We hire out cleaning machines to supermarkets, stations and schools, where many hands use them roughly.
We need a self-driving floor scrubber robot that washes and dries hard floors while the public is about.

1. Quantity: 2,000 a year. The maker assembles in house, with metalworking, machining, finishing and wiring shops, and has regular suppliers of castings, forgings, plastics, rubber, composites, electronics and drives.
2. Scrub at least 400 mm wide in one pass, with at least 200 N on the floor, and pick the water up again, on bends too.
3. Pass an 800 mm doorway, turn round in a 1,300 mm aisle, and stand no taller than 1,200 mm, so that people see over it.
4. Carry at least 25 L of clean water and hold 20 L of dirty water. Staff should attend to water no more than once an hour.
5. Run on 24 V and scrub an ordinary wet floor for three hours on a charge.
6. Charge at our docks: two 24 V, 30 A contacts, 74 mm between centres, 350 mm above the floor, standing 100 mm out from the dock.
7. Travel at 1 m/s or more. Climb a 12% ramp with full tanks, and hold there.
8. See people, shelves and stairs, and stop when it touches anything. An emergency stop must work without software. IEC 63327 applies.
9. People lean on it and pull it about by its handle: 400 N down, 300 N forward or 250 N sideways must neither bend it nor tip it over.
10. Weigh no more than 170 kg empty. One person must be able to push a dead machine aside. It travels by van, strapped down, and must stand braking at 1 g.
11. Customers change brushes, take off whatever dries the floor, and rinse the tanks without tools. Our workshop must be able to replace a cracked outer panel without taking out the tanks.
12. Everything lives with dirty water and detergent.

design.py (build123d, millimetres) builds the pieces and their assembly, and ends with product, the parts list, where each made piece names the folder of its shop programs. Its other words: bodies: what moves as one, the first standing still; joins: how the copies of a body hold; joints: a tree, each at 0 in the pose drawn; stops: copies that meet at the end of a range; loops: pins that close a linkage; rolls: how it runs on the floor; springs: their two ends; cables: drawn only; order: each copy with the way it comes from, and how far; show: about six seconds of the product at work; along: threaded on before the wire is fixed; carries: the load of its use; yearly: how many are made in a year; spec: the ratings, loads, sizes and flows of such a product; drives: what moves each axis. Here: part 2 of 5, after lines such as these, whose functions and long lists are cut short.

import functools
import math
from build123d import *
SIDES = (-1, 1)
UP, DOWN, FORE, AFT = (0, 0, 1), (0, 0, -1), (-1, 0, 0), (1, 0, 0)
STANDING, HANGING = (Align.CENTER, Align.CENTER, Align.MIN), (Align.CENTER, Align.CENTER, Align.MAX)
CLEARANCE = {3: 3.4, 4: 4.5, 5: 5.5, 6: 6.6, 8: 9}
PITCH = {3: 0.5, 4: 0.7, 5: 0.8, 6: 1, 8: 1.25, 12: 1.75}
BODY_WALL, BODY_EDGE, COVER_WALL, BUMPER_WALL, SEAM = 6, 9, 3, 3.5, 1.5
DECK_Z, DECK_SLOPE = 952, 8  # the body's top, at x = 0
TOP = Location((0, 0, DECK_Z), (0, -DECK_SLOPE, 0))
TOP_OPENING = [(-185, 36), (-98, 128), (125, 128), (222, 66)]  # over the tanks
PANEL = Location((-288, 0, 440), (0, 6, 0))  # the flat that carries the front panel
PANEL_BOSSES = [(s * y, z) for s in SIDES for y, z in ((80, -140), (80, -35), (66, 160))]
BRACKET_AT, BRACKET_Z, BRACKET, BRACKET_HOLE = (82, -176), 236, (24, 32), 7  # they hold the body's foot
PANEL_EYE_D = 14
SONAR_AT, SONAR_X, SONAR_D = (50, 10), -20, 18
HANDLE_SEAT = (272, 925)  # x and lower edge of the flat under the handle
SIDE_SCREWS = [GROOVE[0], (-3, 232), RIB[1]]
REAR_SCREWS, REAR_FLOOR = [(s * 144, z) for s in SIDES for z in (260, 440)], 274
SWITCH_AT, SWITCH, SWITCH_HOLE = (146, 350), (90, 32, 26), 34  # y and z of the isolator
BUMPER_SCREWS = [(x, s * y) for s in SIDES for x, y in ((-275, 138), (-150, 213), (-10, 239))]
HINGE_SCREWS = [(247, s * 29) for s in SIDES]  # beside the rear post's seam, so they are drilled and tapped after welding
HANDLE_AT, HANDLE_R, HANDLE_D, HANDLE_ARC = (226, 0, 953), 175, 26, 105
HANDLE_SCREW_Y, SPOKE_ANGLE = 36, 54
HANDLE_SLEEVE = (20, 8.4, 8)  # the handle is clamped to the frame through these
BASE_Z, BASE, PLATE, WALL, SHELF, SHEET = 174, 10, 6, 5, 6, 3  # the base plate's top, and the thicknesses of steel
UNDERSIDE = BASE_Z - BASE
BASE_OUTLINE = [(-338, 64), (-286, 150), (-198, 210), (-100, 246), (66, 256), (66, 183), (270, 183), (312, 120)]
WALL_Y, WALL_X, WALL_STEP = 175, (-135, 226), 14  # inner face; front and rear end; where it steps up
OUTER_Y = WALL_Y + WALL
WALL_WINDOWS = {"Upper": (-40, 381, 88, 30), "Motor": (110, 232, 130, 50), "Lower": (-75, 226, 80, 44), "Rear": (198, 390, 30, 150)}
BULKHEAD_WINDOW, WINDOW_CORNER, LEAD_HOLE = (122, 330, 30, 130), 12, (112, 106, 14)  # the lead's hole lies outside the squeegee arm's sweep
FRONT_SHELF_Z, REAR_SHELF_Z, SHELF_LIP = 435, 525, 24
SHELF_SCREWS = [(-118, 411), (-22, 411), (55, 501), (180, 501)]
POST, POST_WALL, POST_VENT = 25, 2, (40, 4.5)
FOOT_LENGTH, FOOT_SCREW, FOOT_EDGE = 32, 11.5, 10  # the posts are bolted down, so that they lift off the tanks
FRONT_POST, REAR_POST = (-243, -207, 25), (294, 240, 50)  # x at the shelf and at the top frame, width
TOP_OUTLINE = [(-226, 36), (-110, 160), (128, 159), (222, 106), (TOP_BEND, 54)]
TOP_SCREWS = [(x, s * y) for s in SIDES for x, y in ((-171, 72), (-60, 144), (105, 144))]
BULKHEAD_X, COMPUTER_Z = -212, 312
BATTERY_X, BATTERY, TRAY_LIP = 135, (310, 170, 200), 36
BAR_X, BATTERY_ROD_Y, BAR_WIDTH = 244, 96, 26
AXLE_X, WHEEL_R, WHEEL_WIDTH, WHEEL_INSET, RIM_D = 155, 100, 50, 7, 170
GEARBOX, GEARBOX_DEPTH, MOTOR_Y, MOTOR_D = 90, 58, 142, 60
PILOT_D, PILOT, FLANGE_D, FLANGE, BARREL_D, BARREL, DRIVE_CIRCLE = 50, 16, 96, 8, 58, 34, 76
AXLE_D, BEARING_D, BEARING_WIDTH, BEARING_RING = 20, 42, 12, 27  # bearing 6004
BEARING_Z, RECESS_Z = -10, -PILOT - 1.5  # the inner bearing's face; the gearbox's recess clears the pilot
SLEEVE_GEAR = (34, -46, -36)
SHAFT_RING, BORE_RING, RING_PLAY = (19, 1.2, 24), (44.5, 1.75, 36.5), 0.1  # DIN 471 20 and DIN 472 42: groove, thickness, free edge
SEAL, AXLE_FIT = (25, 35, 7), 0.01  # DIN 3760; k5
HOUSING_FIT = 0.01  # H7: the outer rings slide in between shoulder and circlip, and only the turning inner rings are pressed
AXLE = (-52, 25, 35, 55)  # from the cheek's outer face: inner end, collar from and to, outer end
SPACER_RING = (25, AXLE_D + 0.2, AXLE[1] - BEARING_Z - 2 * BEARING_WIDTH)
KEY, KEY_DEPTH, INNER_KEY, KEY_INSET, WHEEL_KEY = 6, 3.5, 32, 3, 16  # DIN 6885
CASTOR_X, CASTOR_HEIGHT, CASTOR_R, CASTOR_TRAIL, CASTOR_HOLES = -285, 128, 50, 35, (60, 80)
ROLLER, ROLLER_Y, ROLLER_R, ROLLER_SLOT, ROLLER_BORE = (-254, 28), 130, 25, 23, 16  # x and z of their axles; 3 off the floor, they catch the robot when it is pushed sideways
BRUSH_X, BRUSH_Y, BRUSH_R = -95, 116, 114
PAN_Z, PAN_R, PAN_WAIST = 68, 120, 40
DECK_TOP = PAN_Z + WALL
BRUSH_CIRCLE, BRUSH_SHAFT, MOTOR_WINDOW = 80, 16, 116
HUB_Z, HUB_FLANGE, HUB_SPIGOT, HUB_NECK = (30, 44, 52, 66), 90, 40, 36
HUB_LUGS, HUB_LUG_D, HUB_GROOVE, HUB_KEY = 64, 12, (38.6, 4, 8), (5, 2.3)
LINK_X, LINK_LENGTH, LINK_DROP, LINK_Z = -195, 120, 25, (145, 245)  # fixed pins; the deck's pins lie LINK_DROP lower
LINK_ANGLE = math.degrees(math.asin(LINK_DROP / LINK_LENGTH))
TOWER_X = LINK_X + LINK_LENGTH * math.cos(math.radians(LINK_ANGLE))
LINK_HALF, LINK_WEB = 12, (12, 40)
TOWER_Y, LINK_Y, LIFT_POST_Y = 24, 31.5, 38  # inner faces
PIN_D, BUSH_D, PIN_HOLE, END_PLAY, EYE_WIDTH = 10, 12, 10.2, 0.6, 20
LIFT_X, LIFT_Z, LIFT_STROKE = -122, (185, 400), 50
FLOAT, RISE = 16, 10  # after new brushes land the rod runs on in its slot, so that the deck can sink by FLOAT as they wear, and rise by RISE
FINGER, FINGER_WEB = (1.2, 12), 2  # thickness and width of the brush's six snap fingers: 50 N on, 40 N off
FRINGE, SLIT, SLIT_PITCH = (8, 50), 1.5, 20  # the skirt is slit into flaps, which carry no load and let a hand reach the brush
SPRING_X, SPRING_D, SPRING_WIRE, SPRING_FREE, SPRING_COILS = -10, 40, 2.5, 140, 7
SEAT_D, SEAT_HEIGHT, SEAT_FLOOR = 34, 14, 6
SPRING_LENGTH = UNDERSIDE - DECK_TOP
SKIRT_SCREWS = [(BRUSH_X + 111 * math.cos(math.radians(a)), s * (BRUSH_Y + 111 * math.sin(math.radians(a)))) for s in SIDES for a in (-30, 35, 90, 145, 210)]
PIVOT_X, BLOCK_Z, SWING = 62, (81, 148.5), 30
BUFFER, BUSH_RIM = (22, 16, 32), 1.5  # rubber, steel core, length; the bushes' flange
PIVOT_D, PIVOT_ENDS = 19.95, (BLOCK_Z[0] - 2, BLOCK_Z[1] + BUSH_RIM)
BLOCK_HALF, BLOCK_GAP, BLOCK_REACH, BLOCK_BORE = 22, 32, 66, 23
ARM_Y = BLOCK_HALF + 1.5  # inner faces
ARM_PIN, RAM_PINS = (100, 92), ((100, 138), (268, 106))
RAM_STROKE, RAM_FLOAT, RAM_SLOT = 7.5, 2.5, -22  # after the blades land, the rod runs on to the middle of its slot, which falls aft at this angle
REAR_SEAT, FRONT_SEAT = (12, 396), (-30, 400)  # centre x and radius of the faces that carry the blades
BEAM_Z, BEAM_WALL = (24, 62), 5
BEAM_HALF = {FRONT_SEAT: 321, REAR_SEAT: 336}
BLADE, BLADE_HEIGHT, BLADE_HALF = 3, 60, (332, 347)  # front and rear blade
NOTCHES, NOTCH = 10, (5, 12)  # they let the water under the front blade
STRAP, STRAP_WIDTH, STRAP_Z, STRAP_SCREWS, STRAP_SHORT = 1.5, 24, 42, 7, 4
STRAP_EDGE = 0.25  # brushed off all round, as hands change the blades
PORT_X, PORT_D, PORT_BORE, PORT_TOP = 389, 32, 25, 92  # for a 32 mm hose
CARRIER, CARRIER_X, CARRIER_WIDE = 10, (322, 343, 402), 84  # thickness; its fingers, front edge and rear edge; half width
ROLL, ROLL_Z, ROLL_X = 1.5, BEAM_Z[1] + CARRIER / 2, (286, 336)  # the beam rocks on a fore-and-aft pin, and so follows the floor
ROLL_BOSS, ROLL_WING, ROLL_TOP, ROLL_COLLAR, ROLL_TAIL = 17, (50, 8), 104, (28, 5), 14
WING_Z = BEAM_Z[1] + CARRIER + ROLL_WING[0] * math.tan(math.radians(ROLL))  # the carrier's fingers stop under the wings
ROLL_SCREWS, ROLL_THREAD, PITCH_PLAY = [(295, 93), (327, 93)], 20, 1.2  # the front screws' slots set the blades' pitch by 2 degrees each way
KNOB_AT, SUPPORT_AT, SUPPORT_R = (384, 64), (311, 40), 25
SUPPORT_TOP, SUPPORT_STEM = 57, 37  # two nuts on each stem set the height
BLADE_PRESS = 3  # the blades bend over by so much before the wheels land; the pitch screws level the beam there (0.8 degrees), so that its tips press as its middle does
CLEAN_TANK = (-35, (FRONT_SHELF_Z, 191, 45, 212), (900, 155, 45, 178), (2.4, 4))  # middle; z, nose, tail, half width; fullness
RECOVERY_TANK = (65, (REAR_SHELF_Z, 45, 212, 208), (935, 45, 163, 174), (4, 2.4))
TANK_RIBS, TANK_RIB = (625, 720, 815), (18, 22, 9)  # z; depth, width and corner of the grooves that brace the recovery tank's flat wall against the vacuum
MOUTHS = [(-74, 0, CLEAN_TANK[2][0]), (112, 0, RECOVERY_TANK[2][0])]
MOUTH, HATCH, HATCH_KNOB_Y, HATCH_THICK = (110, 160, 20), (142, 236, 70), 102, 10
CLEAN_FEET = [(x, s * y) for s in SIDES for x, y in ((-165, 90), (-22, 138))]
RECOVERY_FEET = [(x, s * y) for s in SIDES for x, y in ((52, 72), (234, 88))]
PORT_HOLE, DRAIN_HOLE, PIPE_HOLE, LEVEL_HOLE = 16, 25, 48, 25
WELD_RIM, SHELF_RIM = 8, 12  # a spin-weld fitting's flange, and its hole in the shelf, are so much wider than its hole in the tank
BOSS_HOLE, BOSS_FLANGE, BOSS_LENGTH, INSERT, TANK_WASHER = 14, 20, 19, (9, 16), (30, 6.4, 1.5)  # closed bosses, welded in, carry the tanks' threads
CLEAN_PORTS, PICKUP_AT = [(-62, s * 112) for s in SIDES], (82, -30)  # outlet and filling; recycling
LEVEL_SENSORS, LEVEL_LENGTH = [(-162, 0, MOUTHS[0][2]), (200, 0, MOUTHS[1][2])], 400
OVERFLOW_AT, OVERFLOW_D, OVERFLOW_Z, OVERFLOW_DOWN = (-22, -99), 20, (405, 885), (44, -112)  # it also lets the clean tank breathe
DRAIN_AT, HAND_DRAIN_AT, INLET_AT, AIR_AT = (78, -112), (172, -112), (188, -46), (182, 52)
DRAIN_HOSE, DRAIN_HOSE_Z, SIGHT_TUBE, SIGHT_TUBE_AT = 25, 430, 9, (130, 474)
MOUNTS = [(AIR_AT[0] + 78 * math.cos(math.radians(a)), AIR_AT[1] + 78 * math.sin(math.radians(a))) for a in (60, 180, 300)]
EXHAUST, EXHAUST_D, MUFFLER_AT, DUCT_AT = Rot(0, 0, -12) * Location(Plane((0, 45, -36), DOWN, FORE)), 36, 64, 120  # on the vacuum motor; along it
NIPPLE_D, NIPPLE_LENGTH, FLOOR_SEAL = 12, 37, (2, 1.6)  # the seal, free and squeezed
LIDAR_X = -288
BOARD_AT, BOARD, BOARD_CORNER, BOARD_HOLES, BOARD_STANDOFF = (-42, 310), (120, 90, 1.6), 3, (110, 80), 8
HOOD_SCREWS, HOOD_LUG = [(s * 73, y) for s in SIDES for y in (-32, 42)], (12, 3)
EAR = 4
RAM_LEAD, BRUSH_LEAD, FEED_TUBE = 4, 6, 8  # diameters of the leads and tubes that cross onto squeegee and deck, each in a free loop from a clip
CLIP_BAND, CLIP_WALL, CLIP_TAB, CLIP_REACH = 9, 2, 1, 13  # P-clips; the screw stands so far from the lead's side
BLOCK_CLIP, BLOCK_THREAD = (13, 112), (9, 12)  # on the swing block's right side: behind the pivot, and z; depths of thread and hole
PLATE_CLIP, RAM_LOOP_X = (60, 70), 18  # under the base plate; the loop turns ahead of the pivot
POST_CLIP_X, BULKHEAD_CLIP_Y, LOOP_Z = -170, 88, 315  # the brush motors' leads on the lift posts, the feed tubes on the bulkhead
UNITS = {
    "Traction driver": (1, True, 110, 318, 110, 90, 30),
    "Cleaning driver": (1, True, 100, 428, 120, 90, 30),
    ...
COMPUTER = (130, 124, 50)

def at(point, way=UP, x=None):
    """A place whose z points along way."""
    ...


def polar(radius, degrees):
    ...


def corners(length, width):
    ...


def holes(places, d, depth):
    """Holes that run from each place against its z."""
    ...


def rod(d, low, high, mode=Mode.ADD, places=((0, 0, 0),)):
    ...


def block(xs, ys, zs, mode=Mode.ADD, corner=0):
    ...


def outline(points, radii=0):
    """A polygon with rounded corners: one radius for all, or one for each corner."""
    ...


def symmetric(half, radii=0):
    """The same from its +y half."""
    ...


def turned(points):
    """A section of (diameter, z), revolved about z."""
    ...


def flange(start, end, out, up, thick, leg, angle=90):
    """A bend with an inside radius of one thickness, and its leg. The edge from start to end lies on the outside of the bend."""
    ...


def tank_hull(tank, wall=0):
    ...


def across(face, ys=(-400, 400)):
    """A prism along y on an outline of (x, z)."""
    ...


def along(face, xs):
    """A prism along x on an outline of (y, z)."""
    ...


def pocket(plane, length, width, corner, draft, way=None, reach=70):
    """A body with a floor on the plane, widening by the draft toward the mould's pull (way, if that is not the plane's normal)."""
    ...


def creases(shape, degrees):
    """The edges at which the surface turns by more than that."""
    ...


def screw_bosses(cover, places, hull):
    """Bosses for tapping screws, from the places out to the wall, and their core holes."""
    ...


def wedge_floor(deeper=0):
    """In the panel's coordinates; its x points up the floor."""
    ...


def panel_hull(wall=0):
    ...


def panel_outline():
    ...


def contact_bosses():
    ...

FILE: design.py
def panel_eye():
    return Location(wedge_floor()) * Pos(28, 0)


def panel_sonar(side):
    return at((SONAR_X, side * SONAR_AT[0], SONAR_AT[1]), FORE)


def panel_moulding():
    with BuildPart() as panel:
        add(panel_hull())
        add(panel_hull(COVER_WALL), mode=Mode.SUBTRACT)
        add(panel_outline(), mode=Mode.INTERSECT)
        screw_bosses(panel, [at((0, *p), FORE) for p in PANEL_BOSSES] + [at(p, FORE) for p in contact_bosses()], panel_hull)
    return panel.part


def make_front_panel():
    with BuildPart() as panel:
        add(panel_moulding())
        holes([panel_eye() * Pos(0, 0, 1)], PANEL_EYE_D, 6)
        holes([panel_sonar(side) * Pos(0, 0, 10) for side in SIDES], SONAR_D, 20)
    return panel.part


def bar(start, end, width, height):
    """An oval spoke."""
    with BuildPart() as spoke:
        with BuildSketch(Plane(start, (Vector(end) - Vector(start)).cross(Vector(UP)), Vector(end) - Vector(start))):
            Ellipse(width / 2, height / 2)
        extrude(amount=math.dist(start, end))
    return spoke.part


@functools.cache
def handle_casting():
    seat = HANDLE_SEAT[0] - HANDLE_AT[0]
    with BuildPart() as casting:
        # rim, with a ball at each end
        with BuildSketch(Plane.XZ.rotated((0, 0, -HANDLE_ARC))), Locations((HANDLE_R, 0)):
            Circle(HANDLE_D / 2)
        revolve(axis=Axis.Z, revolution_arc=2 * HANDLE_ARC)
        for side in SIDES:
            add(at((*polar(HANDLE_R, side * HANDLE_ARC), 0), (*polar(1, side * (HANDLE_ARC + 90)), 0), UP) * Solid.make_sphere(HANDLE_D / 2, angle1=0))
        # hub, drafted both ways from the parting
        for way in SIDES:
            add(pocket(Plane((seat + 13, 0, 0), (0, 1, 0), (0, 0, way)), 116, 30, 9, -2, reach=15))
        add(bar((seat + 16, 0, 0), (HANDLE_R - 4, 0, 0), 52, 17))
        for side in SIDES:
            add(bar((seat + 13, side * 46, 0), (*polar(HANDLE_R, side * SPOKE_ANGLE), 0), 22, 18))
    return casting.part


def handle_screws():
    return [at((HANDLE_SEAT[0] - HANDLE_AT[0], s * HANDLE_SCREW_Y, 0), FORE) for s in SIDES]


def make_handle():
    with BuildPart() as handle:
        add(handle_casting())
        block((0, HANDLE_SEAT[0] - HANDLE_AT[0]), (-70, 70), (-20, 20), Mode.SUBTRACT)  # the seat is faced
        end_threads(handle_screws())
    return handle.part


# ---------------------------------------------------------------- frame
def unit_ears(length, width):
    return corners(length + 14, width - 14) if width > 40 else [(s * (length / 2 + 7), 0) for s in SIDES]


def unit_place(name):
    side, outside, x, z, *_ = UNITS[name]
    return at((x, side * (OUTER_Y if outside else WALL_Y), z), (0, side if outside else -side, 0), AFT)


def unit_screws(name):
    return [unit_place(name) * Pos(*p, EAR) for p in unit_ears(*UNITS[name][4:6])]


def switch_screws():
    return [at((WALL_X[1] + 2 * WALL, SWITCH_AT[0], SWITCH_AT[1] + z), AFT) for z, _ in unit_ears(*SWITCH[:2])]


def duct_at():
    """Where the vacuum motor's exhaust goes down through the base plate."""
    x, y, _ = (Pos(*AIR_AT) * EXHAUST * Pos(0, 0, DUCT_AT)).position
    return x, y


def board_place():
    return at((BOARD_AT[0], OUTER_Y + BOARD_STANDOFF, BOARD_AT[1]), (0, 1, 0), AFT)


def buffer_at(side):
    """Where a buffer meets the swing block at the end of its swing."""
    x, y, _ = Vector(BLOCK_REACH - 10, side * (BLOCK_HALF + BUFFER[0] / 2)).rotate(Axis.Z, side * SWING)
    return PIVOT_X + x, y


def clip_reach(d):
    """From a lead's middle to the screw of its clip."""
    return d / 2 + CLIP_REACH


def clip_rise(d):
    return d / 2 + CLIP_WALL


def block_clip_screw():
    """On the swing block, about its pivot."""
    return at((BLOCK_CLIP[0], BLOCK_HALF, BLOCK_CLIP[1] + clip_reach(RAM_LEAD)), (0, 1, 0))


def base_threads():
    """Tapped holes: x and y, size."""
    fives = BUMPER_SCREWS + [(SPRING_X, s * BRUSH_Y) for s in SIDES]
    fours = [(LIDAR_X, s * 33) for s in SIDES] + [(PLATE_CLIP[0], PLATE_CLIP[1] + clip_reach(RAM_LEAD))]
    return [(p, 5) for p in fives] + [(p, 4) for p in fours] + [(buffer_at(s), 8) for s in SIDES]


def make_base_plate():
    with BuildPart() as plate:
        with BuildSketch(Plane.XY.offset(UNDERSIDE)):
            add(symmetric(BASE_OUTLINE, [40, 150, 150, 150, 8, 8, 30, 30]))
            with Locations((BULKHEAD_X, 0)):
                Rectangle(167, 2 * (LIFT_POST_Y + PLATE), align=(Align.MIN, Align.CENTER), mode=Mode.SUBTRACT)
            for side in SIDES:
                for point, d in (((BRUSH_X, side * BRUSH_Y), MOTOR_WINDOW), ((AXLE_X, side * MOTOR_Y), MOTOR_D + 4), (nozzle_at(side), 18)):
                    with Locations(point):
                        Circle(d / 2, mode=Mode.SUBTRACT)
            with Locations((Vector(DRAIN_AT) + Vector(OVERFLOW_DOWN)) / 2):
                SlotCenterToCenter(math.dist(DRAIN_AT, OVERFLOW_DOWN), DRAIN_HOSE + 9, mode=Mode.SUBTRACT)
            for point, d in (((PIVOT_X, 0), 16.3), (duct_at(), EXHAUST_D + 6), (LEAD_HOLE[:2], LEAD_HOLE[2])):
                with Locations(point):
                    Circle(d / 2, mode=Mode.SUBTRACT)
        extrude(amount=BASE)
        holes([(BAR_X, s * BATTERY_ROD_Y, BASE_Z) for s in SIDES], CLEARANCE[6], BASE)
        for point, d in base_threads():
            holes([(*point, BASE_Z)], d, BASE)
    return plate.part


def side_wall(side):
    """Carries the tank shelves, the covers and the cased units; its rear edge is bent in."""
    front, rear = WALL_X
    low, high = FRONT_SHELF_Z - 2 * SHELF, REAR_SHELF_Z - 2 * SHELF
    outward = lambda x, z: at((x, side * OUTER_Y, z), (0, side, 0))
    with BuildPart() as wall:
        with BuildSketch() as profile:
            add(outline([(front, BASE_Z), (rear, BASE_Z), (rear, high), (WALL_STEP, high), (WALL_STEP, low), (front, low)], [0, 0, 12, 8, 3, 8]))
            for x, z, length, height in WALL_WINDOWS.values():
                with Locations((x, z)):
                    RectangleRounded(length, height, WINDOW_CORNER, mode=Mode.SUBTRACT)
        add(across(profile.face(), (side * WALL_Y, side * OUTER_Y)))
        add(flange((rear, side * OUTER_Y, 215), (rear, side * OUTER_Y, 470), AFT, (0, -side, 0), WALL, 40))
        holes([outward(*p) for p in SHELF_SCREWS], CLEARANCE[6], WALL)
        holes([outward(*p) for p in SIDE_SCREWS], 5, WALL)
        holes([at((rear + 2 * WALL, y, z), AFT) for y, z in REAR_SCREWS if y * side > 0], 5, WALL)
        holes([outward(p.position.X, p.position.Z) for name in UNITS if UNITS[name][0] == side for p in unit_screws(name)], 4, WALL)
        if side > 0:
            holes([outward(BOARD_AT[0] + x, BOARD_AT[1] + z) for x, z in corners(*BOARD_HOLES)], 3, WALL)
            holes(switch_screws() + [outward(BOARD_AT[0] + x, BOARD_AT[1] - y) for x, y in HOOD_SCREWS], 4, WALL)
    return wall.part


def make_left_wall():
    return side_wall(-1)


def make_right_wall():
    return side_wall(1)


def drive_bolts():
    return [polar(DRIVE_CIRCLE / 2, 45 + 90 * k) for k in range(4)]


def make_wheel_cheek():
    """Its origin is on the axle."""
    top = UNDERSIDE - WHEEL_R
    with BuildPart() as cheek:
        with BuildSketch():
            add(outline([(-72, top), (-50, -50), (50, -50), (72, top)], [0, 20, 20, 0]))
            Circle(PILOT_D / 2 + 0.15, mode=Mode.SUBTRACT)
            with Locations(*drive_bolts()):
                Circle(CLEARANCE[8] / 2, mode=Mode.SUBTRACT)
        extrude(amount=-PLATE)
    return cheek.part


def make_roller_cheek():
    """Drawn in the x and z of the robot; each roller turns between two."""
    x, z = ROLLER
    with BuildPart() as cheek:
        with BuildSketch():
            add(outline([(x - 25, UNDERSIDE), (x - 13, z - 12), (x + 13, z - 12), (x + 25, UNDERSIDE)], [0, 10, 10, 0]))
            with Locations((x, z)):
                Circle(CLEARANCE[8] / 2, mode=Mode.SUBTRACT)
        extrude(amount=PLATE)
    return cheek.part


def make_lift_post():
    """Drawn in the x and z of the robot."""
    with BuildPart() as post:
        with BuildSketch():
            add(outline([(BULKHEAD_X, 130), (-178, 130), (-160, 170), (-160, 350), (-104, 384), (-104, 416), (BULKHEAD_X, 416)], [10, 10, 20, 20, 12, 12, 3]))
            with Locations(*((LINK_X, z) for z in LINK_Z), (LIFT_X, LIFT_Z[1])):
                Circle(PIN_HOLE / 2, mode=Mode.SUBTRACT)
        extrude(amount=PLATE)
        holes([(POST_CLIP_X, LOOP_Z + clip_reach(BRUSH_LEAD), PLATE)], 4, PLATE)
    return post.part


def make_bulkhead():
    """Drawn in the -y and z of the robot. It carries the computer and the front shelf's nose; the lidar looks past its waist."""
    top = FRONT_SHELF_Z - SHELF
    with BuildPart() as plate:
        with BuildSketch():
            add(outline([(-56, BASE_Z), (56, BASE_Z), (56, 230), (152, 230), (152, top), (-152, top), (-152, 230), (-56, 230)], [0, 0, 10, 15, 15, 15, 15, 10]))
            with Locations(*((s * BULKHEAD_WINDOW[0], BULKHEAD_WINDOW[1]) for s in SIDES)):
                RectangleRounded(*BULKHEAD_WINDOW[2:], WINDOW_CORNER, mode=Mode.SUBTRACT)
        extrude(amount=WALL)
        holes([(x, COMPUTER_Z + z, WALL) for z, x in unit_ears(*COMPUTER[:2])], 4, WALL)
        holes([(s * BULKHEAD_CLIP_Y, LOOP_Z + clip_reach(FEED_TUBE), WALL) for s in SIDES], 4, WALL)
    return plate.part


def make_body_bracket():
    """It runs forward from the bulkhead and turns up behind the body's front flat."""
    half, leg, lean = BRACKET[0] / 2, BRACKET[1], PANEL.orientation.Y
    rise, run = polar(1, 90 - lean)
    bend = PANEL.position.X + (BODY_WALL + 2 * WALL + (BRACKET_Z + 2 * WALL - PANEL.position.Z) * rise) / run
    with BuildPart() as bracket:
        block((bend, BULKHEAD_X - WALL), (-half, half), (BRACKET_Z, BRACKET_Z + WALL))
        add(flange((bend, -half, BRACKET_Z), (bend, half, BRACKET_Z), FORE, UP, WALL, leg, 90 + lean))
        holes([PANEL * at((0, 0, BRACKET_AT[1]), FORE)], 5, BODY_WALL + WALL + 1)
    return bracket.part


def make_castor_bracket():
    half, length = 54, 86
    with BuildPart() as bracket:
        block((-length / 2, length / 2), (-half, half), (0, WALL))
        for side in SIDES:
            add(flange((-length / 2, side * half, 0), (length / 2, side * half, 0), (0, side, 0), UP, WALL, UNDERSIDE - CASTOR_HEIGHT - 2 * WALL))
        holes([(*p, WALL) for p in corners(*CASTOR_HOLES)], CLEARANCE[8], WALL)
    return bracket.part


def make_battery_tray():
    """Open at the back, where the battery slides out."""
    x, y = BATTERY[0] / 2 + 0.5, BATTERY[1] / 2 + 0.5
    with BuildPart() as tray:
        block((-x, x), (-y, y), (0, SHEET))
        for side in SIDES:
            add(flange((4 - x, side * y, 0), (x - 4, side * y, 0), (0, side, 0), UP, SHEET, TRAY_LIP))
        add(flange((-x, 4 - y, 0), (-x, y - 4, 0), FORE, UP, SHEET, TRAY_LIP))
        holes([(s * 100, 0, SHEET) for s in SIDES], 16, SHEET)  # plug welds
    return tray.part


def shelf_lips(z, start, end):
    edge = WALL_Y - 2 * SHELF
    for side in SIDES:
        add(flange((start, side * edge, z), (end, side * edge, z), (0, side, 0), DOWN, SHELF, SHELF_LIP))
        holes([at((x, side * WALL_Y, height), (0, side, 0)) for x, height in SHELF_SCREWS if start < x < end], 6, SHELF)


def make_front_shelf():
    z, edge = FRONT_SHELF_Z, WALL_Y - 2 * SHELF
    with BuildPart() as shelf:
        with BuildSketch(Plane.XY.offset(z)):
            add(symmetric([(-262, 45), (-150, edge), (WALL_STEP + 14, edge)], [20, 20, 4]))
        extrude(amount=-SHELF)
        shelf_lips(z, WALL_X[0], WALL_STEP - 14)
        holes([(*p, z) for p in CLEAN_FEET], BOSS_FLANGE + 2, SHELF)
        holes([(*p, z) for p in CLEAN_PORTS], PORT_HOLE + SHELF_RIM, SHELF)
        holes([(*OVERFLOW_AT, z)], DRAIN_HOLE + SHELF_RIM, SHELF)
        holes([(FRONT_POST[0], y, z) for y in foot_screws(FRONT_POST)], 6, SHELF)
        holes([(*MOUTHS[0][:2], z)], NIPPLE_D + 1, SHELF)
    return shelf.part


def make_rear_shelf():
    z, edge, front = REAR_SHELF_Z, WALL_Y - 2 * SHELF, WALL_STEP + 2 * SHELF
    with BuildPart() as shelf:
        with BuildSketch(Plane.XY.offset(z)):
            add(symmetric([(front, edge), (215, edge), (314, 40)], [0, 20, 20]))
        extrude(amount=-SHELF)
        shelf_lips(z, front + 14, 200)
        add(flange((front, 8 - edge, z), (front, edge - 8, z), FORE, DOWN, SHELF, z - FRONT_SHELF_Z - 2 * SHELF))
        holes([(*p, z) for p in RECOVERY_FEET], BOSS_FLANGE + 2, SHELF)
        holes([(*PICKUP_AT, z)], PORT_HOLE + SHELF_RIM, SHELF)
        holes([(*p, z) for p in (DRAIN_AT, HAND_DRAIN_AT)], DRAIN_HOLE + SHELF_RIM, SHELF)
        holes([(*p, z) for p in (INLET_AT, AIR_AT)], PIPE_HOLE + SHELF_RIM, SHELF)
        holes([(REAR_POST[0], y, z) for y in foot_screws(REAR_POST)], 6, SHELF)
        holes([(*p, z) for p in MOUNTS], 5, SHELF)
    return shelf.part


def make_top_frame():
    """In the coordinates of the body's top; the handle bolts to its rear leg."""
    top, (rear, half) = -BODY_WALL, TOP_OUTLINE[-1]
    with BuildPart() as frame:
        with BuildSketch(Plane.XY.offset(top)):
            add(symmetric(TOP_OUTLINE, [20, 60, 60, 60, 0]))
            add(symmetric(TOP_OPENING, 25), mode=Mode.SUBTRACT)
        extrude(amount=-SHELF)
        add(flange((rear, -half, top), (rear, half, top), AFT, DOWN, SHELF, 40, 90 + DECK_SLOPE))
        holes([(*p, top) for p in TOP_SCREWS + HINGE_SCREWS], 5, SHELF)
        holes([TOP.inverse() * at((HANDLE_SEAT[0], s * HANDLE_SCREW_Y, HANDLE_AT[2]), AFT) for s in SIDES], CLEARANCE[8], HANDLE_SLEEVE[2] + SHELF + 1)
    return frame.part


def post_line(xs, shelf):
    """Place, length and lean of a post between its foot on a shelf and the top frame."""
    low, top = shelf + PLATE, DECK_Z + xs[1] * math.tan(math.radians(DECK_SLOPE)) - (BODY_WALL + SHELF) / math.cos(math.radians(DECK_SLOPE))
    lean = math.degrees(math.atan2(xs[1] - xs[0], top - low))
    return Location((xs[0], 0, low), (0, lean, 0)), math.hypot(xs[1] - xs[0], top - low), lean


def post(xs, shelf):
    _, length, lean = post_line(xs, shelf)
    with BuildPart() as tube:
        with BuildSketch(Plane.XY.offset(-10)):
            RectangleRounded(POST, xs[2], 2 * POST_WALL)
            RectangleRounded(POST - 2 * POST_WALL, xs[2] - 2 * POST_WALL, POST_WALL, mode=Mode.SUBTRACT)
        extrude(amount=length + 20)
        split(bisect_by=Plane(Location((0, 0, 0), (0, -lean, 0))), keep=Keep.TOP)
        split(bisect_by=Plane(Location((0, 0, length), (0, -lean - DECK_SLOPE, 0))), keep=Keep.BOTTOM)
        holes([at((0, xs[2] / 2, POST_VENT[0]), (0, 1, 0))], POST_VENT[1], 2 * POST_WALL)
    return tube.part


def make_front_post():
    return post(FRONT_POST, FRONT_SHELF_Z)


def make_rear_post():
    return post(REAR_POST, REAR_SHELF_Z)


def foot_screws(xs):
    return [s * (xs[2] / 2 + FOOT_SCREW) for s in SIDES]


def post_foot(xs):
    with BuildPart() as foot:
        with BuildSketch():
            RectangleRounded(FOOT_LENGTH, 2 * (foot_screws(xs)[1] + FOOT_EDGE), 5)
        extrude(amount=PLATE)
        holes([(0, y, PLATE) for y in foot_screws(xs)], CLEARANCE[6], PLATE)
    return foot.part


def make_front_foot():
    return post_foot(FRONT_POST)


def make_rear_foot():
    return post_foot(REAR_POST)


def make_battery_bar():
    with BuildPart() as strap:
        with BuildSketch():
            RectangleRounded(BAR_WIDTH, 2 * BATTERY_ROD_Y + 20, 5)
        extrude(amount=WALL)
        holes([(0, s * BATTERY_ROD_Y, WALL) for s in SIDES], CLEARANCE[6], WALL)
    return strap.part


# ---------------------------------------------------------------- traction; z runs outward from the cheek's outer face
def housing_sections():
    """Pilot side, barrel side and bore, each from the pilot's end as (diameter, z)."""
    pilot = [(PILOT_D - 1, -PILOT), (PILOT_D, -PILOT + 0.5), (PILOT_D, 0), (FLANGE_D, 0), (FLANGE_D, FLANGE)]
    barrel = [(BARREL_D, FLANGE), (BARREL_D, BARREL - 1), (BARREL_D - 2, BARREL)]
    seat = BEARING_D + HOUSING_FIT
    bore = [(seat + 1, -PILOT), (seat, -PILOT + 0.5), (seat, AXLE[1]), (32, AXLE[1]), (32, BARREL - SEAL[2]), (SEAL[1], BARREL - SEAL[2]), (SEAL[1], BARREL - 0.5), (SEAL[1] + 1, BARREL)]
    return pilot, barrel, bore


def ring_groove(ring, face):
    """From and to, for a circlip that bears on the face above it."""
    return face - ring[1] - RING_PLAY, face


def make_bearing_housing():
    pilot, barrel, bore = housing_sections()
    with BuildPart() as housing:
        add(turned(pilot + barrel + bore[::-1]))
        rod(BORE_RING[0], *ring_groove(BORE_RING, BEARING_Z), Mode.SUBTRACT)
        holes([(*p, FLANGE) for p in drive_bolts()], CLEARANCE[8], FLANGE)
    return housing.part


def axle_section(stock=0):
    """The bearing seats and the seal's land are ground; stock is what turning leaves on them."""
    start, collar_from, collar_to, end = AXLE
    seat, land = AXLE_D + AXLE_FIT + stock, SEAL[0] + stock
    return [(AXLE_D - 2, start), (seat, start + 1), (seat, collar_from), (SEAL[0] - 1, collar_from), (land, collar_from + 1), (land, collar_to), (AXLE_D, collar_to), (AXLE_D, end - 1), (AXLE_D - 2, end)]


def end_threads(places):
    """M8, 18 deep."""
    holes(places, 8, 18)
    holes(places, 6.8, 22)


def shaft_groove(face):
    low, high = ring_groove(SHAFT_RING, face)
    add(Pos(0, 0, low) * tube(SHAFT_RING[2], SHAFT_RING[0], high - low), mode=Mode.SUBTRACT)


def axle_keyways():
    start, _, _, end = AXLE
    return (start + KEY_INSET, start + KEY_INSET + INNER_KEY), (end - WHEEL_KEY, end + KEY)


def make_axle():
    start, _, _, end = AXLE
    with BuildPart() as axle:
        add(turned([(0, start), *axle_section(), (0, end)]))
        for low, high in axle_keyways():
            add(Solid.extrude(Plane((AXLE_D / 2 - KEY_DEPTH, 0, (low + high) / 2), UP, AFT) * slot_face(high - low, KEY), (KEY_DEPTH + 1, 0, 0)), mode=Mode.SUBTRACT)
        shaft_groove(BEARING_Z)
        end_threads([at((0, 0, end))])
    return axle.part


def slot_face(length, width):
    with BuildSketch() as slot:
        SlotOverall(length, width)
    return slot.face()


def tube(outside, inside, length):
    with BuildPart() as part:
        rod(outside, 0, length)
        rod(inside, 0, length, Mode.SUBTRACT)
    return part.part


def make_bearing_spacer():
    return tube(*SPACER_RING)


def key(length, width, radius, depth):
    """DIN 6885 A; it lies along z from 0, in a shaft of that radius."""
    with BuildPart() as part:
        with BuildSketch(Plane((radius - depth, 0, length / 2), UP, AFT)):
            SlotOverall(length, width)
        extrude(amount=width)
    return part.part


def keyed_bore(d, width, low, high, reach):
    rod(d, low, high, Mode.SUBTRACT)
    block((0, reach), (-width / 2, width / 2), (low, high), Mode.SUBTRACT)


def make_drive_motor():
    """Bevel gearbox with the motor, brake and encoder above it (along y)."""
    face, axis = -PLATE, MOTOR_Y - OUTER_Y
    with BuildPart() as unit:
        block((-GEARBOX / 2, GEARBOX / 2), (-GEARBOX / 2, GEARBOX / 2), (face - GEARBOX_DEPTH, face), corner=10)
        upright = [at((0, 0, axis), (0, 1, 0))]
        for d, low, high in ((MOTOR_D, 40, 60), (MOTOR_D - 4, 60, 158), (MOTOR_D, 158, 166), (MOTOR_D - 6, 166, 170), (MOTOR_D, 170, 202), (46, 202, 224)):
            rod(d, low, high, places=upright)
        block((-28, -22), (202, 232), (axis - 4, axis + 4))  # brake release
        rod(PILOT_D + 0.1, RECESS_Z, face, Mode.SUBTRACT)
        rod(BEARING_RING + 0.2, face - GEARBOX_DEPTH, face, Mode.SUBTRACT)
        rod(SLEEVE_GEAR[0] + 0.2, SLEEVE_GEAR[1] - 0.05, SLEEVE_GEAR[2] + 0.05, Mode.SUBTRACT)
        holes([(*p, face) for p in drive_bolts()], 8, 20)
    return unit.part


def make_drive_sleeve():
    """The gearbox's hollow shaft floats on the axle's key, so that the wheel's bearings alone locate the axle."""
    with BuildPart() as sleeve:
        rod(BEARING_RING, -PLATE - GEARBOX_DEPTH, RECESS_Z)
        rod(*SLEEVE_GEAR)
        keyed_bore(AXLE_D + 0.04, KEY, -PLATE - GEARBOX_DEPTH, RECESS_Z, AXLE_D / 2 + 2.8)
    return sleeve.part


def make_drive_wheel():
    inner, outer, d = WHEEL_INSET, WHEEL_INSET + WHEEL_WIDTH, RIM_D
    with BuildPart() as wheel:
        add(turned([(AXLE_D, AXLE[2]), (44, AXLE[2]), (52, 42), (136, 42), (144, inner), (d, inner), (d, outer), (150, outer), (142, 50), (52, 50), (44, outer), (AXLE_D, outer)]))
        keyed_bore(AXLE_D + 0.04, KEY, AXLE[2], outer, AXLE_D / 2 + 2.8)
        holes([(*polar(48, 30 + 60 * k), outer) for k in range(6)], 22, 20)
    return wheel.part


def make_drive_tyre():
    with BuildPart() as tyre:
        rod(2 * WHEEL_R, WHEEL_INSET, WHEEL_INSET + WHEEL_WIDTH)
        fillet(tyre.edges().filter_by(GeomType.CIRCLE), 8)
        rod(RIM_D, 0, 2 * WHEEL_WIDTH, Mode.SUBTRACT)
    return tyre.part


def make_castor_plate():
    with BuildPart() as plate:
        block((-42, 42), (-52, 52), (-3, 0), corner=8)
        rod(68, -11, -3)
        holes([(*p, 0) for p in corners(*CASTOR_HOLES)], CLEARANCE[8], 3)
        rod(20.2, -11, -3, Mode.SUBTRACT)
    return plate.part


def fork(top, axle, trail, half, thick, crown, pin):
    """Two legs from a round crown at z = top down to the axle."""
    rod(2 * crown, top - thick, top)
    leg = outline([(-crown * 0.6, top - 1), (crown * 0.7, top - 1), (trail + pin * 1.4, axle - pin), (trail - pin * 1.4, axle - pin)], [0, 0, pin * 0.8, pin * 0.8])
    add([across(leg, (s * half, s * (half + thick))) for s in SIDES])
    rod(pin, -half - thick - 3, half + thick + 3, places=[at((trail, 0, axle), (0, 1, 0))])


def make_castor_fork():
    with BuildPart() as part:
        fork(-11.2, CASTOR_R - CASTOR_HEIGHT, CASTOR_TRAIL, 19, 3, 34, 10)
        rod(20, -12, -3.2)
    return part.part


def small_wheel(radius, width, hub, bore):
    with BuildPart() as wheel:
        Cylinder(radius, width)
        fillet(wheel.edges().filter_by(GeomType.CIRCLE), width / 5)
        Cylinder(bore, hub)
        Cylinder(bore / 2 + 0.05, hub, mode=Mode.SUBTRACT)
    return wheel.part


# ---------------------------------------------------------------- brush deck
def pan_outline(grow=0):
    """Two discs with a blended waist, about the deck's middle."""
    with BuildSketch() as face:
        with Locations(*((0, s * BRUSH_Y) for s in SIDES)):
            Circle(PAN_R)
        fillet([v for v in face.vertices() if abs(v.Y) < 1], PAN_WAIST)
        if grow:
            offset(amount=grow)
    return face.face()


def brush_bolts():
    return [polar(BRUSH_CIRCLE / 2, 45 + 90 * k) for k in range(4)]


def nozzle_at(side):
    return BRUSH_X - 75, side * (BRUSH_Y + 22)

def make_deck_plate():
    top = DECK_TOP
    with BuildPart() as plate:
        with BuildSketch(Plane.XY.offset(PAN_Z)), Locations((BRUSH_X, 0)):
            add(pan_outline())
        extrude(amount=WALL)
        for side in SIDES:
            holes([(BRUSH_X, side * BRUSH_Y, top)], 50.3, WALL)
            holes([(BRUSH_X + x, side * BRUSH_Y + y, top) for x, y in brush_bolts()], CLEARANCE[6], WALL)
            holes([(SPRING_X, side * BRUSH_Y, top)], 5, WALL)
            holes([(*nozzle_at(side), top)], 5, WALL)
        holes([(*p, top) for p in SKIRT_SCREWS], 4, WALL)
    return plate.part


def make_deck_tower():
    """Drawn in the x and z of the robot. The slot lies along the deck's path, and lets it rise and sink while it scrubs."""
    foot = DECK_TOP
    with BuildPart() as tower:
        with BuildSketch():
            add(outline([(-146, foot), (-50, foot), (TOWER_X + 16, 140), (TOWER_X + 16, 236), (TOWER_X - 18, 236), (-140, 198)], [0, 0, 30, 12, 12, 12]))
            with Locations(*((TOWER_X, z - LINK_DROP) for z in LINK_Z)):
                Circle(PIN_HOLE / 2, mode=Mode.SUBTRACT)
            with Locations(Vector(LIFT_X, LIFT_Z[0]) - Vector(*polar((FLOAT + RISE) / 2, 90 - LINK_ANGLE))):
                SlotCenterToCenter(FLOAT + RISE, PIN_HOLE, rotation=90 - LINK_ANGLE, mode=Mode.SUBTRACT)
        extrude(amount=PLATE)
    return tower.part


def make_lift_link():
    """From its fixed pin along x: two arms, joined by a web."""
    half = LINK_HALF
    with BuildPart() as link:
        for side in SIDES:
            add(across(Pos(LINK_LENGTH / 2, 0) * slot_face(LINK_LENGTH + 2 * half, 2 * half), (side * LINK_Y, side * (LINK_Y + WALL))))
            add(flange(*((x, side * (LINK_Y + WALL), half) for x in LINK_WEB), UP, (0, -side, 0), WALL, LINK_Y - WALL))
        holes([at((x, 50, 0), (0, 1, 0)) for x in (0, LINK_LENGTH)], BUSH_D, 100)
    return link.part


def pan_prism(grow, low, high):
    return Solid.extrude(Pos(BRUSH_X, 0, low) * pan_outline(grow), (0, 0, high - low))


def skirt_slits(low, high):
    ways = [(side, SLIT_PITCH * k) for side in SIDES for k in range(-7, 8)]
    return [Location((BRUSH_X, side * BRUSH_Y, low), (0, 0, side * 90 + a)) * Solid.make_box(8, SLIT, high - low, Plane((PAN_R - 2, -SLIT / 2, 0))) for side, a in ways]


def make_splash_skirt():
    top, low = DECK_TOP, FRINGE[0]
    with BuildPart() as skirt:
        add(pan_prism(3.3, low, top + 3))
        add([pan_prism(0.3, low, top), pan_prism(-14.5, top, top + 3)], mode=Mode.SUBTRACT)
        add(skirt_slits(*FRINGE), mode=Mode.SUBTRACT)
        holes([(*p, top + 3) for p in SKIRT_SCREWS], CLEARANCE[4], 3)
    return skirt.part


def make_brush_motor():
    foot = DECK_TOP
    with BuildPart() as unit:
        add(turned([(22.2, PAN_Z), (50, PAN_Z), (50, foot), (96, foot), (96, foot + 14), (90, foot + 14), (90, 135), (80, 141), (80, 236), (76, 236), (76, 240), (80, 240), (80, 258), (72, 262), (0, 262), (0, 90), (22.2, 90)]))
        holes([at((*p, foot), DOWN) for p in brush_bolts()], 6, 13)
    return unit.part


def make_brush_shaft():
    low, _, _, shoulder = HUB_Z
    with BuildPart() as shaft:
        rod(BRUSH_SHAFT - 0.02, low + 1, shoulder)
        rod(22, shoulder, 89.8)
        add(Pos(0, 0, 38) * key(24, 5, BRUSH_SHAFT / 2, 3), mode=Mode.SUBTRACT)
        holes([at((0, 0, low + 1), DOWN)], 6, 16)
    return shaft.part


def hub_lugs():
    return [polar(HUB_LUGS / 2, 60 + 120 * k) for k in range(3)]


def make_brush_hub():
    """The brush snaps into the spigot's groove; its three lugs enter the flange."""
    low, face, back, top = HUB_Z
    d, (root, near, far) = HUB_SPIGOT, HUB_GROOVE
    with BuildPart() as hub:
        add(turned([(BRUSH_SHAFT, low), (d - 3, low), (d, low + 1.5), (d, low + near), (root, low + near), (root, low + far), (d, low + far), (d, face), (HUB_FLANGE, face), (HUB_FLANGE, back),
                    (HUB_NECK, back), (HUB_NECK, top), (BRUSH_SHAFT + 1, top), (BRUSH_SHAFT, top - 0.5)]))
        keyed_bore(BRUSH_SHAFT, HUB_KEY[0], low, top, BRUSH_SHAFT / 2 + HUB_KEY[1])
        holes([(*p, back) for p in hub_lugs()], HUB_LUG_D, back - face)
    return hub.part


def make_disc_brush():
    low, face, back, _ = HUB_Z
    d, under, root = HUB_SPIGOT + 0.3, 28, face - FINGER_WEB
    outside, slit = d + 2 * FINGER[0], math.pi * (d + FINGER[0]) / 6 - FINGER[1]
    with BuildPart() as brush:
        add(turned([(d, low + 3), (d - 1.3, low + 4.6), (d - 1.3, low + 6.6), (d, low + 7.8), (d, face), (136, face), (146, face - 6), (172, face - 6), (172, face), (2 * BRUSH_R - 12, face), (2 * BRUSH_R - 4, face - 6), (2 * BRUSH_R - 4, under), (d + 12, under), (d + 12, root), (outside, root), (outside, low + 3)]))
        holes([(*polar(BRUSH_R - 33, 30 * k), face) for k in range(12)], 7, face - under)  # the water runs from the trough to the tufts
        for k in range(3):  # slits between the snap fingers
            add(Rot(0, 0, 60 * k + 30) * Solid.make_box(d + 6, slit, root - low, Plane((-d / 2 - 3, -slit / 2, low))), mode=Mode.SUBTRACT)
        rod(HUB_LUG_D - 0.4, face, back - 1, places=[(*p, 0) for p in hub_lugs()])
        with Locations(*((*polar(radius, 360 * k / count), 0) for radius, count in ((BRUSH_R - 8, 36), (BRUSH_R - 25, 30), (BRUSH_R - 42, 24)) for k in range(count))):
            Cone(8, 4, under, align=STANDING)
    return brush.part


def make_spring_seat():
    with BuildPart() as seat:
        add(turned([(CLEARANCE[5], 0), (SEAT_D, 0), (SEAT_D, SEAT_HEIGHT - 5), (SEAT_D - 4, SEAT_HEIGHT), (10, SEAT_HEIGHT), (10, SEAT_FLOOR), (CLEARANCE[5], SEAT_FLOOR)]))
    return seat.part


def make_deck_spring():
    return tube(SPRING_D, SPRING_D - 2 * SPRING_WIRE, SPRING_LENGTH)


def eye(z, width, d=20):
    rod(d, -width / 2, width / 2, places=[at((0, 0, z), (0, 1, 0))])


def pin_hole(z):
    holes([at((0, 50, z), (0, 1, 0))], PIN_D + 0.1, 100)


def actuator_case(length, width, motor):
    """From its eye along z; motor: a motor beside the tube."""
    with BuildPart() as case:
        eye(0, width)
        block((-8, 8), (-9, 9), (0, 14))
        rod(30, 14, length)
        if motor:
            block((-18, 56), (-19, 19), (14, 36), corner=12)
            rod(36, 36, 78, places=[(36, 0, 0)])
        rod(18.1, 40, length, Mode.SUBTRACT)
        pin_hole(0)
    return case.part


def actuator_rod(start, end, width):
    with BuildPart() as ram:
        rod(18, start, end - 6)
        eye(end, width)
        pin_hole(end)
    return ram.part


# ---------------------------------------------------------------- squeegee
def pivot_section():
    low, shoulder = PIVOT_ENDS
    return [(18, low), (PIVOT_D, low + 1), (PIVOT_D, shoulder), (30, shoulder), (30, UNDERSIDE), (16, UNDERSIDE), (16, BASE_Z - 4), (14, BASE_Z - 3)]


def make_pivot_post():
    section = pivot_section()
    with BuildPart() as pivot:
        add(turned([(0, section[0][1]), *section, (0, section[-1][1])]))
        end_threads([at((0, 0, PIVOT_ENDS[0]), DOWN)])
    return pivot.part


def swing_section(bore):
    with BuildSketch() as section:
        Circle(BLOCK_HALF)
        Rectangle(BLOCK_REACH, 2 * BLOCK_HALF, align=(Align.MIN, Align.CENTER))
        with Locations((20, 0)):
            RectangleRounded(BLOCK_REACH, BLOCK_GAP, 5, align=(Align.MIN, Align.CENTER), mode=Mode.SUBTRACT)
        fillet(section.vertices().group_by(Axis.X)[-1], 1.5)
        Circle(bore / 2, mode=Mode.SUBTRACT)
    return section.face()


def make_swing_block():
    with BuildPart() as part:
        with BuildSketch(Plane.XY.offset(BLOCK_Z[0])):
            add(swing_section(BLOCK_BORE))
        extrude(amount=BLOCK_Z[1] - BLOCK_Z[0])
        holes([at((x - PIVOT_X, 30, z), (0, 1, 0)) for x, z in (ARM_PIN, RAM_PINS[0])], PIN_HOLE, 60)
        holes([block_clip_screw()], 4, BLOCK_THREAD[0])
        holes([block_clip_screw()], 4 - PITCH[4], BLOCK_THREAD[1])
    return part.part


def ram_way():
    return (Vector(*RAM_PINS[1]) - Vector(*RAM_PINS[0])).normalized()


def make_squeegee_arm():
    """A channel whose cheeks run on over the wings of the roll block."""
    low, inner, end = BEAM_Z[1], ARM_Y, ROLL_X[1]
    edge, bend_top, web, over = inner - SHEET, low + 2 * SHEET, (138, ROLL_X[0] - 12), WING_Z + ROLL_WING[1] + 2
    with BuildPart() as arm:
        block(web, (-edge, edge), (low, low + SHEET))
        with BuildSketch() as cheek:
            add(outline([(web[0], bend_top), (web[1], bend_top), (web[1], over), (end, over), (end, ROLL_TOP + 6), (ROLL_X[0], 122), (252, 122), (226, 106), (ARM_PIN[0] - 14, 106), (ARM_PIN[0] - 14, 78), (web[0], 78)],
                        [0, 0, 8, 5, 10, 20, 12, 20, 12, 12, 4]))
            with Locations(Vector(*RAM_PINS[1]) + Vector(*polar(RAM_FLOAT, RAM_SLOT))):
                SlotCenterToCenter(2 * RAM_FLOAT, PIN_HOLE, rotation=RAM_SLOT, mode=Mode.SUBTRACT)
            with Locations(ROLL_SCREWS[0]):
                SlotCenterToCenter(2 * PITCH_PLAY, CLEARANCE[8] - 0.6, rotation=90, mode=Mode.SUBTRACT)
            for point, d in ((ARM_PIN, BUSH_D), (ROLL_SCREWS[1], CLEARANCE[8] - 0.6)):
                with Locations(point):
                    Circle(d / 2, mode=Mode.SUBTRACT)
        for side in SIDES:
            add(flange(*((x, side * edge, low) for x in web), (0, side, 0), UP, SHEET, 0))
            add(across(cheek.face(), (side * inner, side * (inner + SHEET))))
    return arm.part


def roll_section(bore):
    """In the y and z of the robot: a boss for the pin, two wings for the support wheels, and a head between the arm's cheeks."""
    wing, top = ROLL_WING[0], WING_Z + ROLL_WING[1]
    half = [(ROLL_BOSS, ROLL_Z - ROLL_BOSS), (ROLL_BOSS, WING_Z), (wing, WING_Z), (wing, top), (ARM_Y, top), (ARM_Y, ROLL_TOP)]
    radii = [ROLL_BOSS - 3, 3, 0.5, 1.5, 1.5, 1.5]
    with BuildSketch() as section:
        add(outline([*half, *((-y, z) for y, z in half[::-1])], radii + radii[::-1]))
        with Locations((0, ROLL_Z)):
            Circle(bore / 2, mode=Mode.SUBTRACT)
    return section.face()


def make_roll_block():
    with BuildPart() as part:
        add(along(roll_section(BLOCK_BORE), ROLL_X))
        sides = [at((x, s * ARM_Y, z), (0, s, 0)) for s in SIDES for x, z in ROLL_SCREWS]
        holes(sides, 6.8, ARM_Y)
        holes(sides, 8, ROLL_THREAD)
        holes([(SUPPORT_AT[0], s * SUPPORT_AT[1], WING_Z + ROLL_WING[1]) for s in SIDES], CLEARANCE[8], ROLL_WING[1])
    return part.part


def roll_pin_section():
    """Along the robot's x, from the carrier's front edge at 0."""
    collar, thick = ROLL_COLLAR
    end = ROLL_X[0] - CARRIER_X[1] - 8
    return [(PIVOT_D - 2, end), (PIVOT_D, end + 1), (PIVOT_D, -thick), (collar, -thick), (collar, 0), (PIVOT_D, 0), (PIVOT_D, ROLL_TAIL - 1), (PIVOT_D - 2, ROLL_TAIL)]


def roll_clip_face():
    """The circlip stands off the front bush's flange by half the end play."""
    return ROLL_X[0] - CARRIER_X[1] - BUSH_RIM - END_PLAY / 2


def make_roll_pin():
    section = roll_pin_section()
    with BuildPart() as pin:
        add(turned([(0, section[0][1]), *section, (0, ROLL_TAIL)]))
        shaft_groove(roll_clip_face())
    return pin.part


def make_squeegee_carrier():
    """The roll pin is welded into its front slot; the beam slides in from behind, under its two knobs."""
    (fingers, front, rear), (knob_x, knob_y), wing = CARRIER_X, KNOB_AT, ROLL_WING[0]
    half = [(front + ROLL_TAIL, PIVOT_D / 2 + 0.1), (front, PIVOT_D / 2 + 0.1), (front, wing - 26), (fingers, wing - 20), (fingers, wing + 6), (knob_x - 16, CARRIER_WIDE), (rear, CARRIER_WIDE), (rear, 27), (PORT_X - 25, 27)]
    with BuildPart() as carrier:
        with BuildSketch(Plane.XY.offset(BEAM_Z[1])):
            add(symmetric(half, [1, 0, 4, 4, 5, 20, 5, 4, 24]))
            for side in SIDES:
                with Locations((knob_x + 15, side * knob_y)):
                    SlotCenterToCenter(30, 7.5, mode=Mode.SUBTRACT)
        extrude(amount=CARRIER)
    return carrier.part


def on_arc(seat, y, grow=0):
    return seat[0] + math.sqrt((seat[1] + grow) ** 2 - y * y), y


def crescent(shrink=0):
    """The beam's plan, between its two blade seats."""
    rear, front = ([on_arc(seat, s * (BEAM_HALF[seat] - shrink * back), grow) for s in (-1, 0, 1)] for seat, grow, back in ((REAR_SEAT, -shrink, 1.4), (FRONT_SEAT, shrink, -0.2)))
    with BuildSketch() as face:
        with BuildLine():
            ThreePointArc(*rear)
            Line(rear[-1], front[-1])
            ThreePointArc(*front[::-1])
            Line(front[0], rear[0])
        make_face()
        fillet(face.vertices(), 2.5)
    return face.face()


def arc_angle(seat, half):
    return math.degrees(math.asin(half / seat[1]))


def strap_screws(seat, way, out=0):
    """Places on a blade seat, facing away from the beam; way is 1 at the rear and -1 at the front."""
    reach = arc_angle(seat, BEAM_HALF[seat] - 14)
    angles = [reach * (2 * k / STRAP_SCREWS - 1) for k in range(STRAP_SCREWS + 1)]
    return [Pos(seat[0], 0, STRAP_Z) * at((*polar(seat[1] + way * out, a), 0), (*polar(way, a), 0)) for a in angles]


@functools.cache
def beam_room():
    """The suction channel, less the bosses that stand in it."""
    low, top = BEAM_Z
    roof = top - BEAM_WALL
    with BuildPart() as room:
        for z, shrink in ((low, BEAM_WALL), (roof, BEAM_WALL + 1.2)):
            with BuildSketch(Plane.XY.offset(z)):
                add(crescent(shrink))
        loft(ruled=True)
        with Locations(*((KNOB_AT[0], s * KNOB_AT[1], roof) for s in SIDES)):
            Cone(6, 7, 14, align=HANGING, mode=Mode.SUBTRACT)
    return room.part


def beam_port():
    return Pos(PORT_X, 0, BEAM_Z[1]) * Solid.make_cone(PORT_D / 2, PORT_D / 2 - 0.8, PORT_TOP - BEAM_Z[1])


def port_core():
    roof = BEAM_Z[1] - BEAM_WALL
    return Pos(PORT_X, 0, roof) * Solid.make_cone(PORT_BORE / 2, PORT_BORE / 2 - 1, PORT_TOP - roof + 1)


def make_squeegee_beam():
    low, top = BEAM_Z
    with BuildPart() as beam:
        with BuildSketch(Plane.XY.offset(low)):
            add(crescent())
        extrude(amount=top - low)
        add(beam_port())
        add([beam_room(), port_core()], mode=Mode.SUBTRACT)
        holes([p * Pos(0, 0, 0.5) for p in strap_screws(REAR_SEAT, 1) + strap_screws(FRONT_SEAT, -1)], 4, BEAM_WALL + 2.5)
        holes([(KNOB_AT[0], s * KNOB_AT[1], top) for s in SIDES], 6, 20)
    return beam.part


def curved_strip(seat, way, start, thick, low, high, half, notches=0, edge=0):
    """A strip on a blade seat, start away from it, with holes for the strap's screws."""
    angle, radius = arc_angle(seat, half), seat[1] + way * (start + thick / 2)
    with BuildPart() as strip:
        with BuildSketch(Plane((seat[0], 0, 0), (*polar(1, -angle), 0), (*polar(1, -angle - 90), 0))), Locations((radius, (low + high) / 2)):
            Rectangle(thick, high - low)
        revolve(axis=Axis((seat[0], 0, 0), UP), revolution_arc=2 * angle)
        if edge:
            chamfer(strip.edges(), edge)
        holes(strap_screws(seat, way, start + thick + 1), CLEARANCE[4], thick + 2)
        for k in range(notches):
            a = angle * ((2 * k + 1) / notches - 1)
            with Locations(Location((seat[0], 0, low), (0, 0, a)) * Pos(radius, 0)):
                Box(3 * thick, NOTCH[0], 2 * NOTCH[1], mode=Mode.SUBTRACT)
    return strip.part


def make_front_blade():
    return curved_strip(FRONT_SEAT, -1, 0, BLADE, 0, BLADE_HEIGHT, BLADE_HALF[0], notches=NOTCHES)


def make_rear_blade():
    return curved_strip(REAR_SEAT, 1, 0, BLADE, 0, BLADE_HEIGHT, BLADE_HALF[1])


def make_front_strap():
    return curved_strip(FRONT_SEAT, -1, BLADE, STRAP, STRAP_Z - STRAP_WIDTH / 2, STRAP_Z + STRAP_WIDTH / 2, BEAM_HALF[FRONT_SEAT] - STRAP_SHORT, edge=STRAP_EDGE)


def make_rear_strap():
    return curved_strip(REAR_SEAT, 1, BLADE, STRAP, STRAP_Z - STRAP_WIDTH / 2, STRAP_Z + STRAP_WIDTH / 2, BEAM_HALF[REAR_SEAT] - STRAP_SHORT, edge=STRAP_EDGE)


def make_support_fork():
    with BuildPart() as part:
        fork(0, SUPPORT_R + BLADE_PRESS - SUPPORT_TOP, 0, 11, 2, 17, 6)
        rod(8, 0, SUPPORT_STEM)
    return part.part


# ---------------------------------------------------------------- tanks
def mouth_outline(grow=0):
    with BuildSketch() as face:
        RectangleRounded(MOUTH[0] + 2 * grow, MOUTH[1] + 2 * grow, MOUTH[2] + grow)
    return face.face()


def hatch_knobs(mouth):
    return [(mouth[0], s * HATCH_KNOB_Y, mouth[2]) for s in SIDES]


def clean_tank_floor():
    """The holes in its floor: x and y, diameter."""
    return [(p, BOSS_HOLE) for p in CLEAN_FEET] + [(p, PORT_HOLE) for p in CLEAN_PORTS] + [(OVERFLOW_AT, DRAIN_HOLE), (MOUTHS[0][:2], NIPPLE_D + 1)]


def recovery_tank_floor():
    return [(p, BOSS_HOLE) for p in RECOVERY_FEET] + [(PICKUP_AT, PORT_HOLE), (DRAIN_AT, DRAIN_HOLE), (HAND_DRAIN_AT, DRAIN_HOLE), (INLET_AT, PIPE_HOLE), (AIR_AT, PIPE_HOLE)]


def tank_roof(k):
    """The holes in the top of the clean (0) or recovery tank (1): point, diameter."""
    return [(p, BOSS_HOLE) for p in hatch_knobs(MOUTHS[k])] + [(LEVEL_SENSORS[k], LEVEL_HOLE)]


def clean_form(wall=0):
    return tank_hull(CLEAN_TANK, wall)


@functools.cache
def recovery_form(wall=0):
    """The closed rotomoulding with the grooves across its front wall, or the room inside it."""
    (depth, width, corner), front = TANK_RIB, RECOVERY_TANK[0] - RECOVERY_TANK[1][1]
    floor, half, flare = front + depth + wall, width / 2 + wall * math.tan(math.radians(30)), (depth + 10 + wall) * math.tan(math.radians(30))
    grooves = [across(outline([(floor, z - half), (floor, z + half), (front - 10, z + half + flare), (front - 10, z - half - flare)], [corner + wall] * 2)) for z in TANK_RIBS]
    with BuildPart() as form:
        add(tank_hull(RECOVERY_TANK, wall))
        add(grooves, mode=Mode.SUBTRACT)
        fillet(creases(form.part, 15), corner - wall)
    return form.part
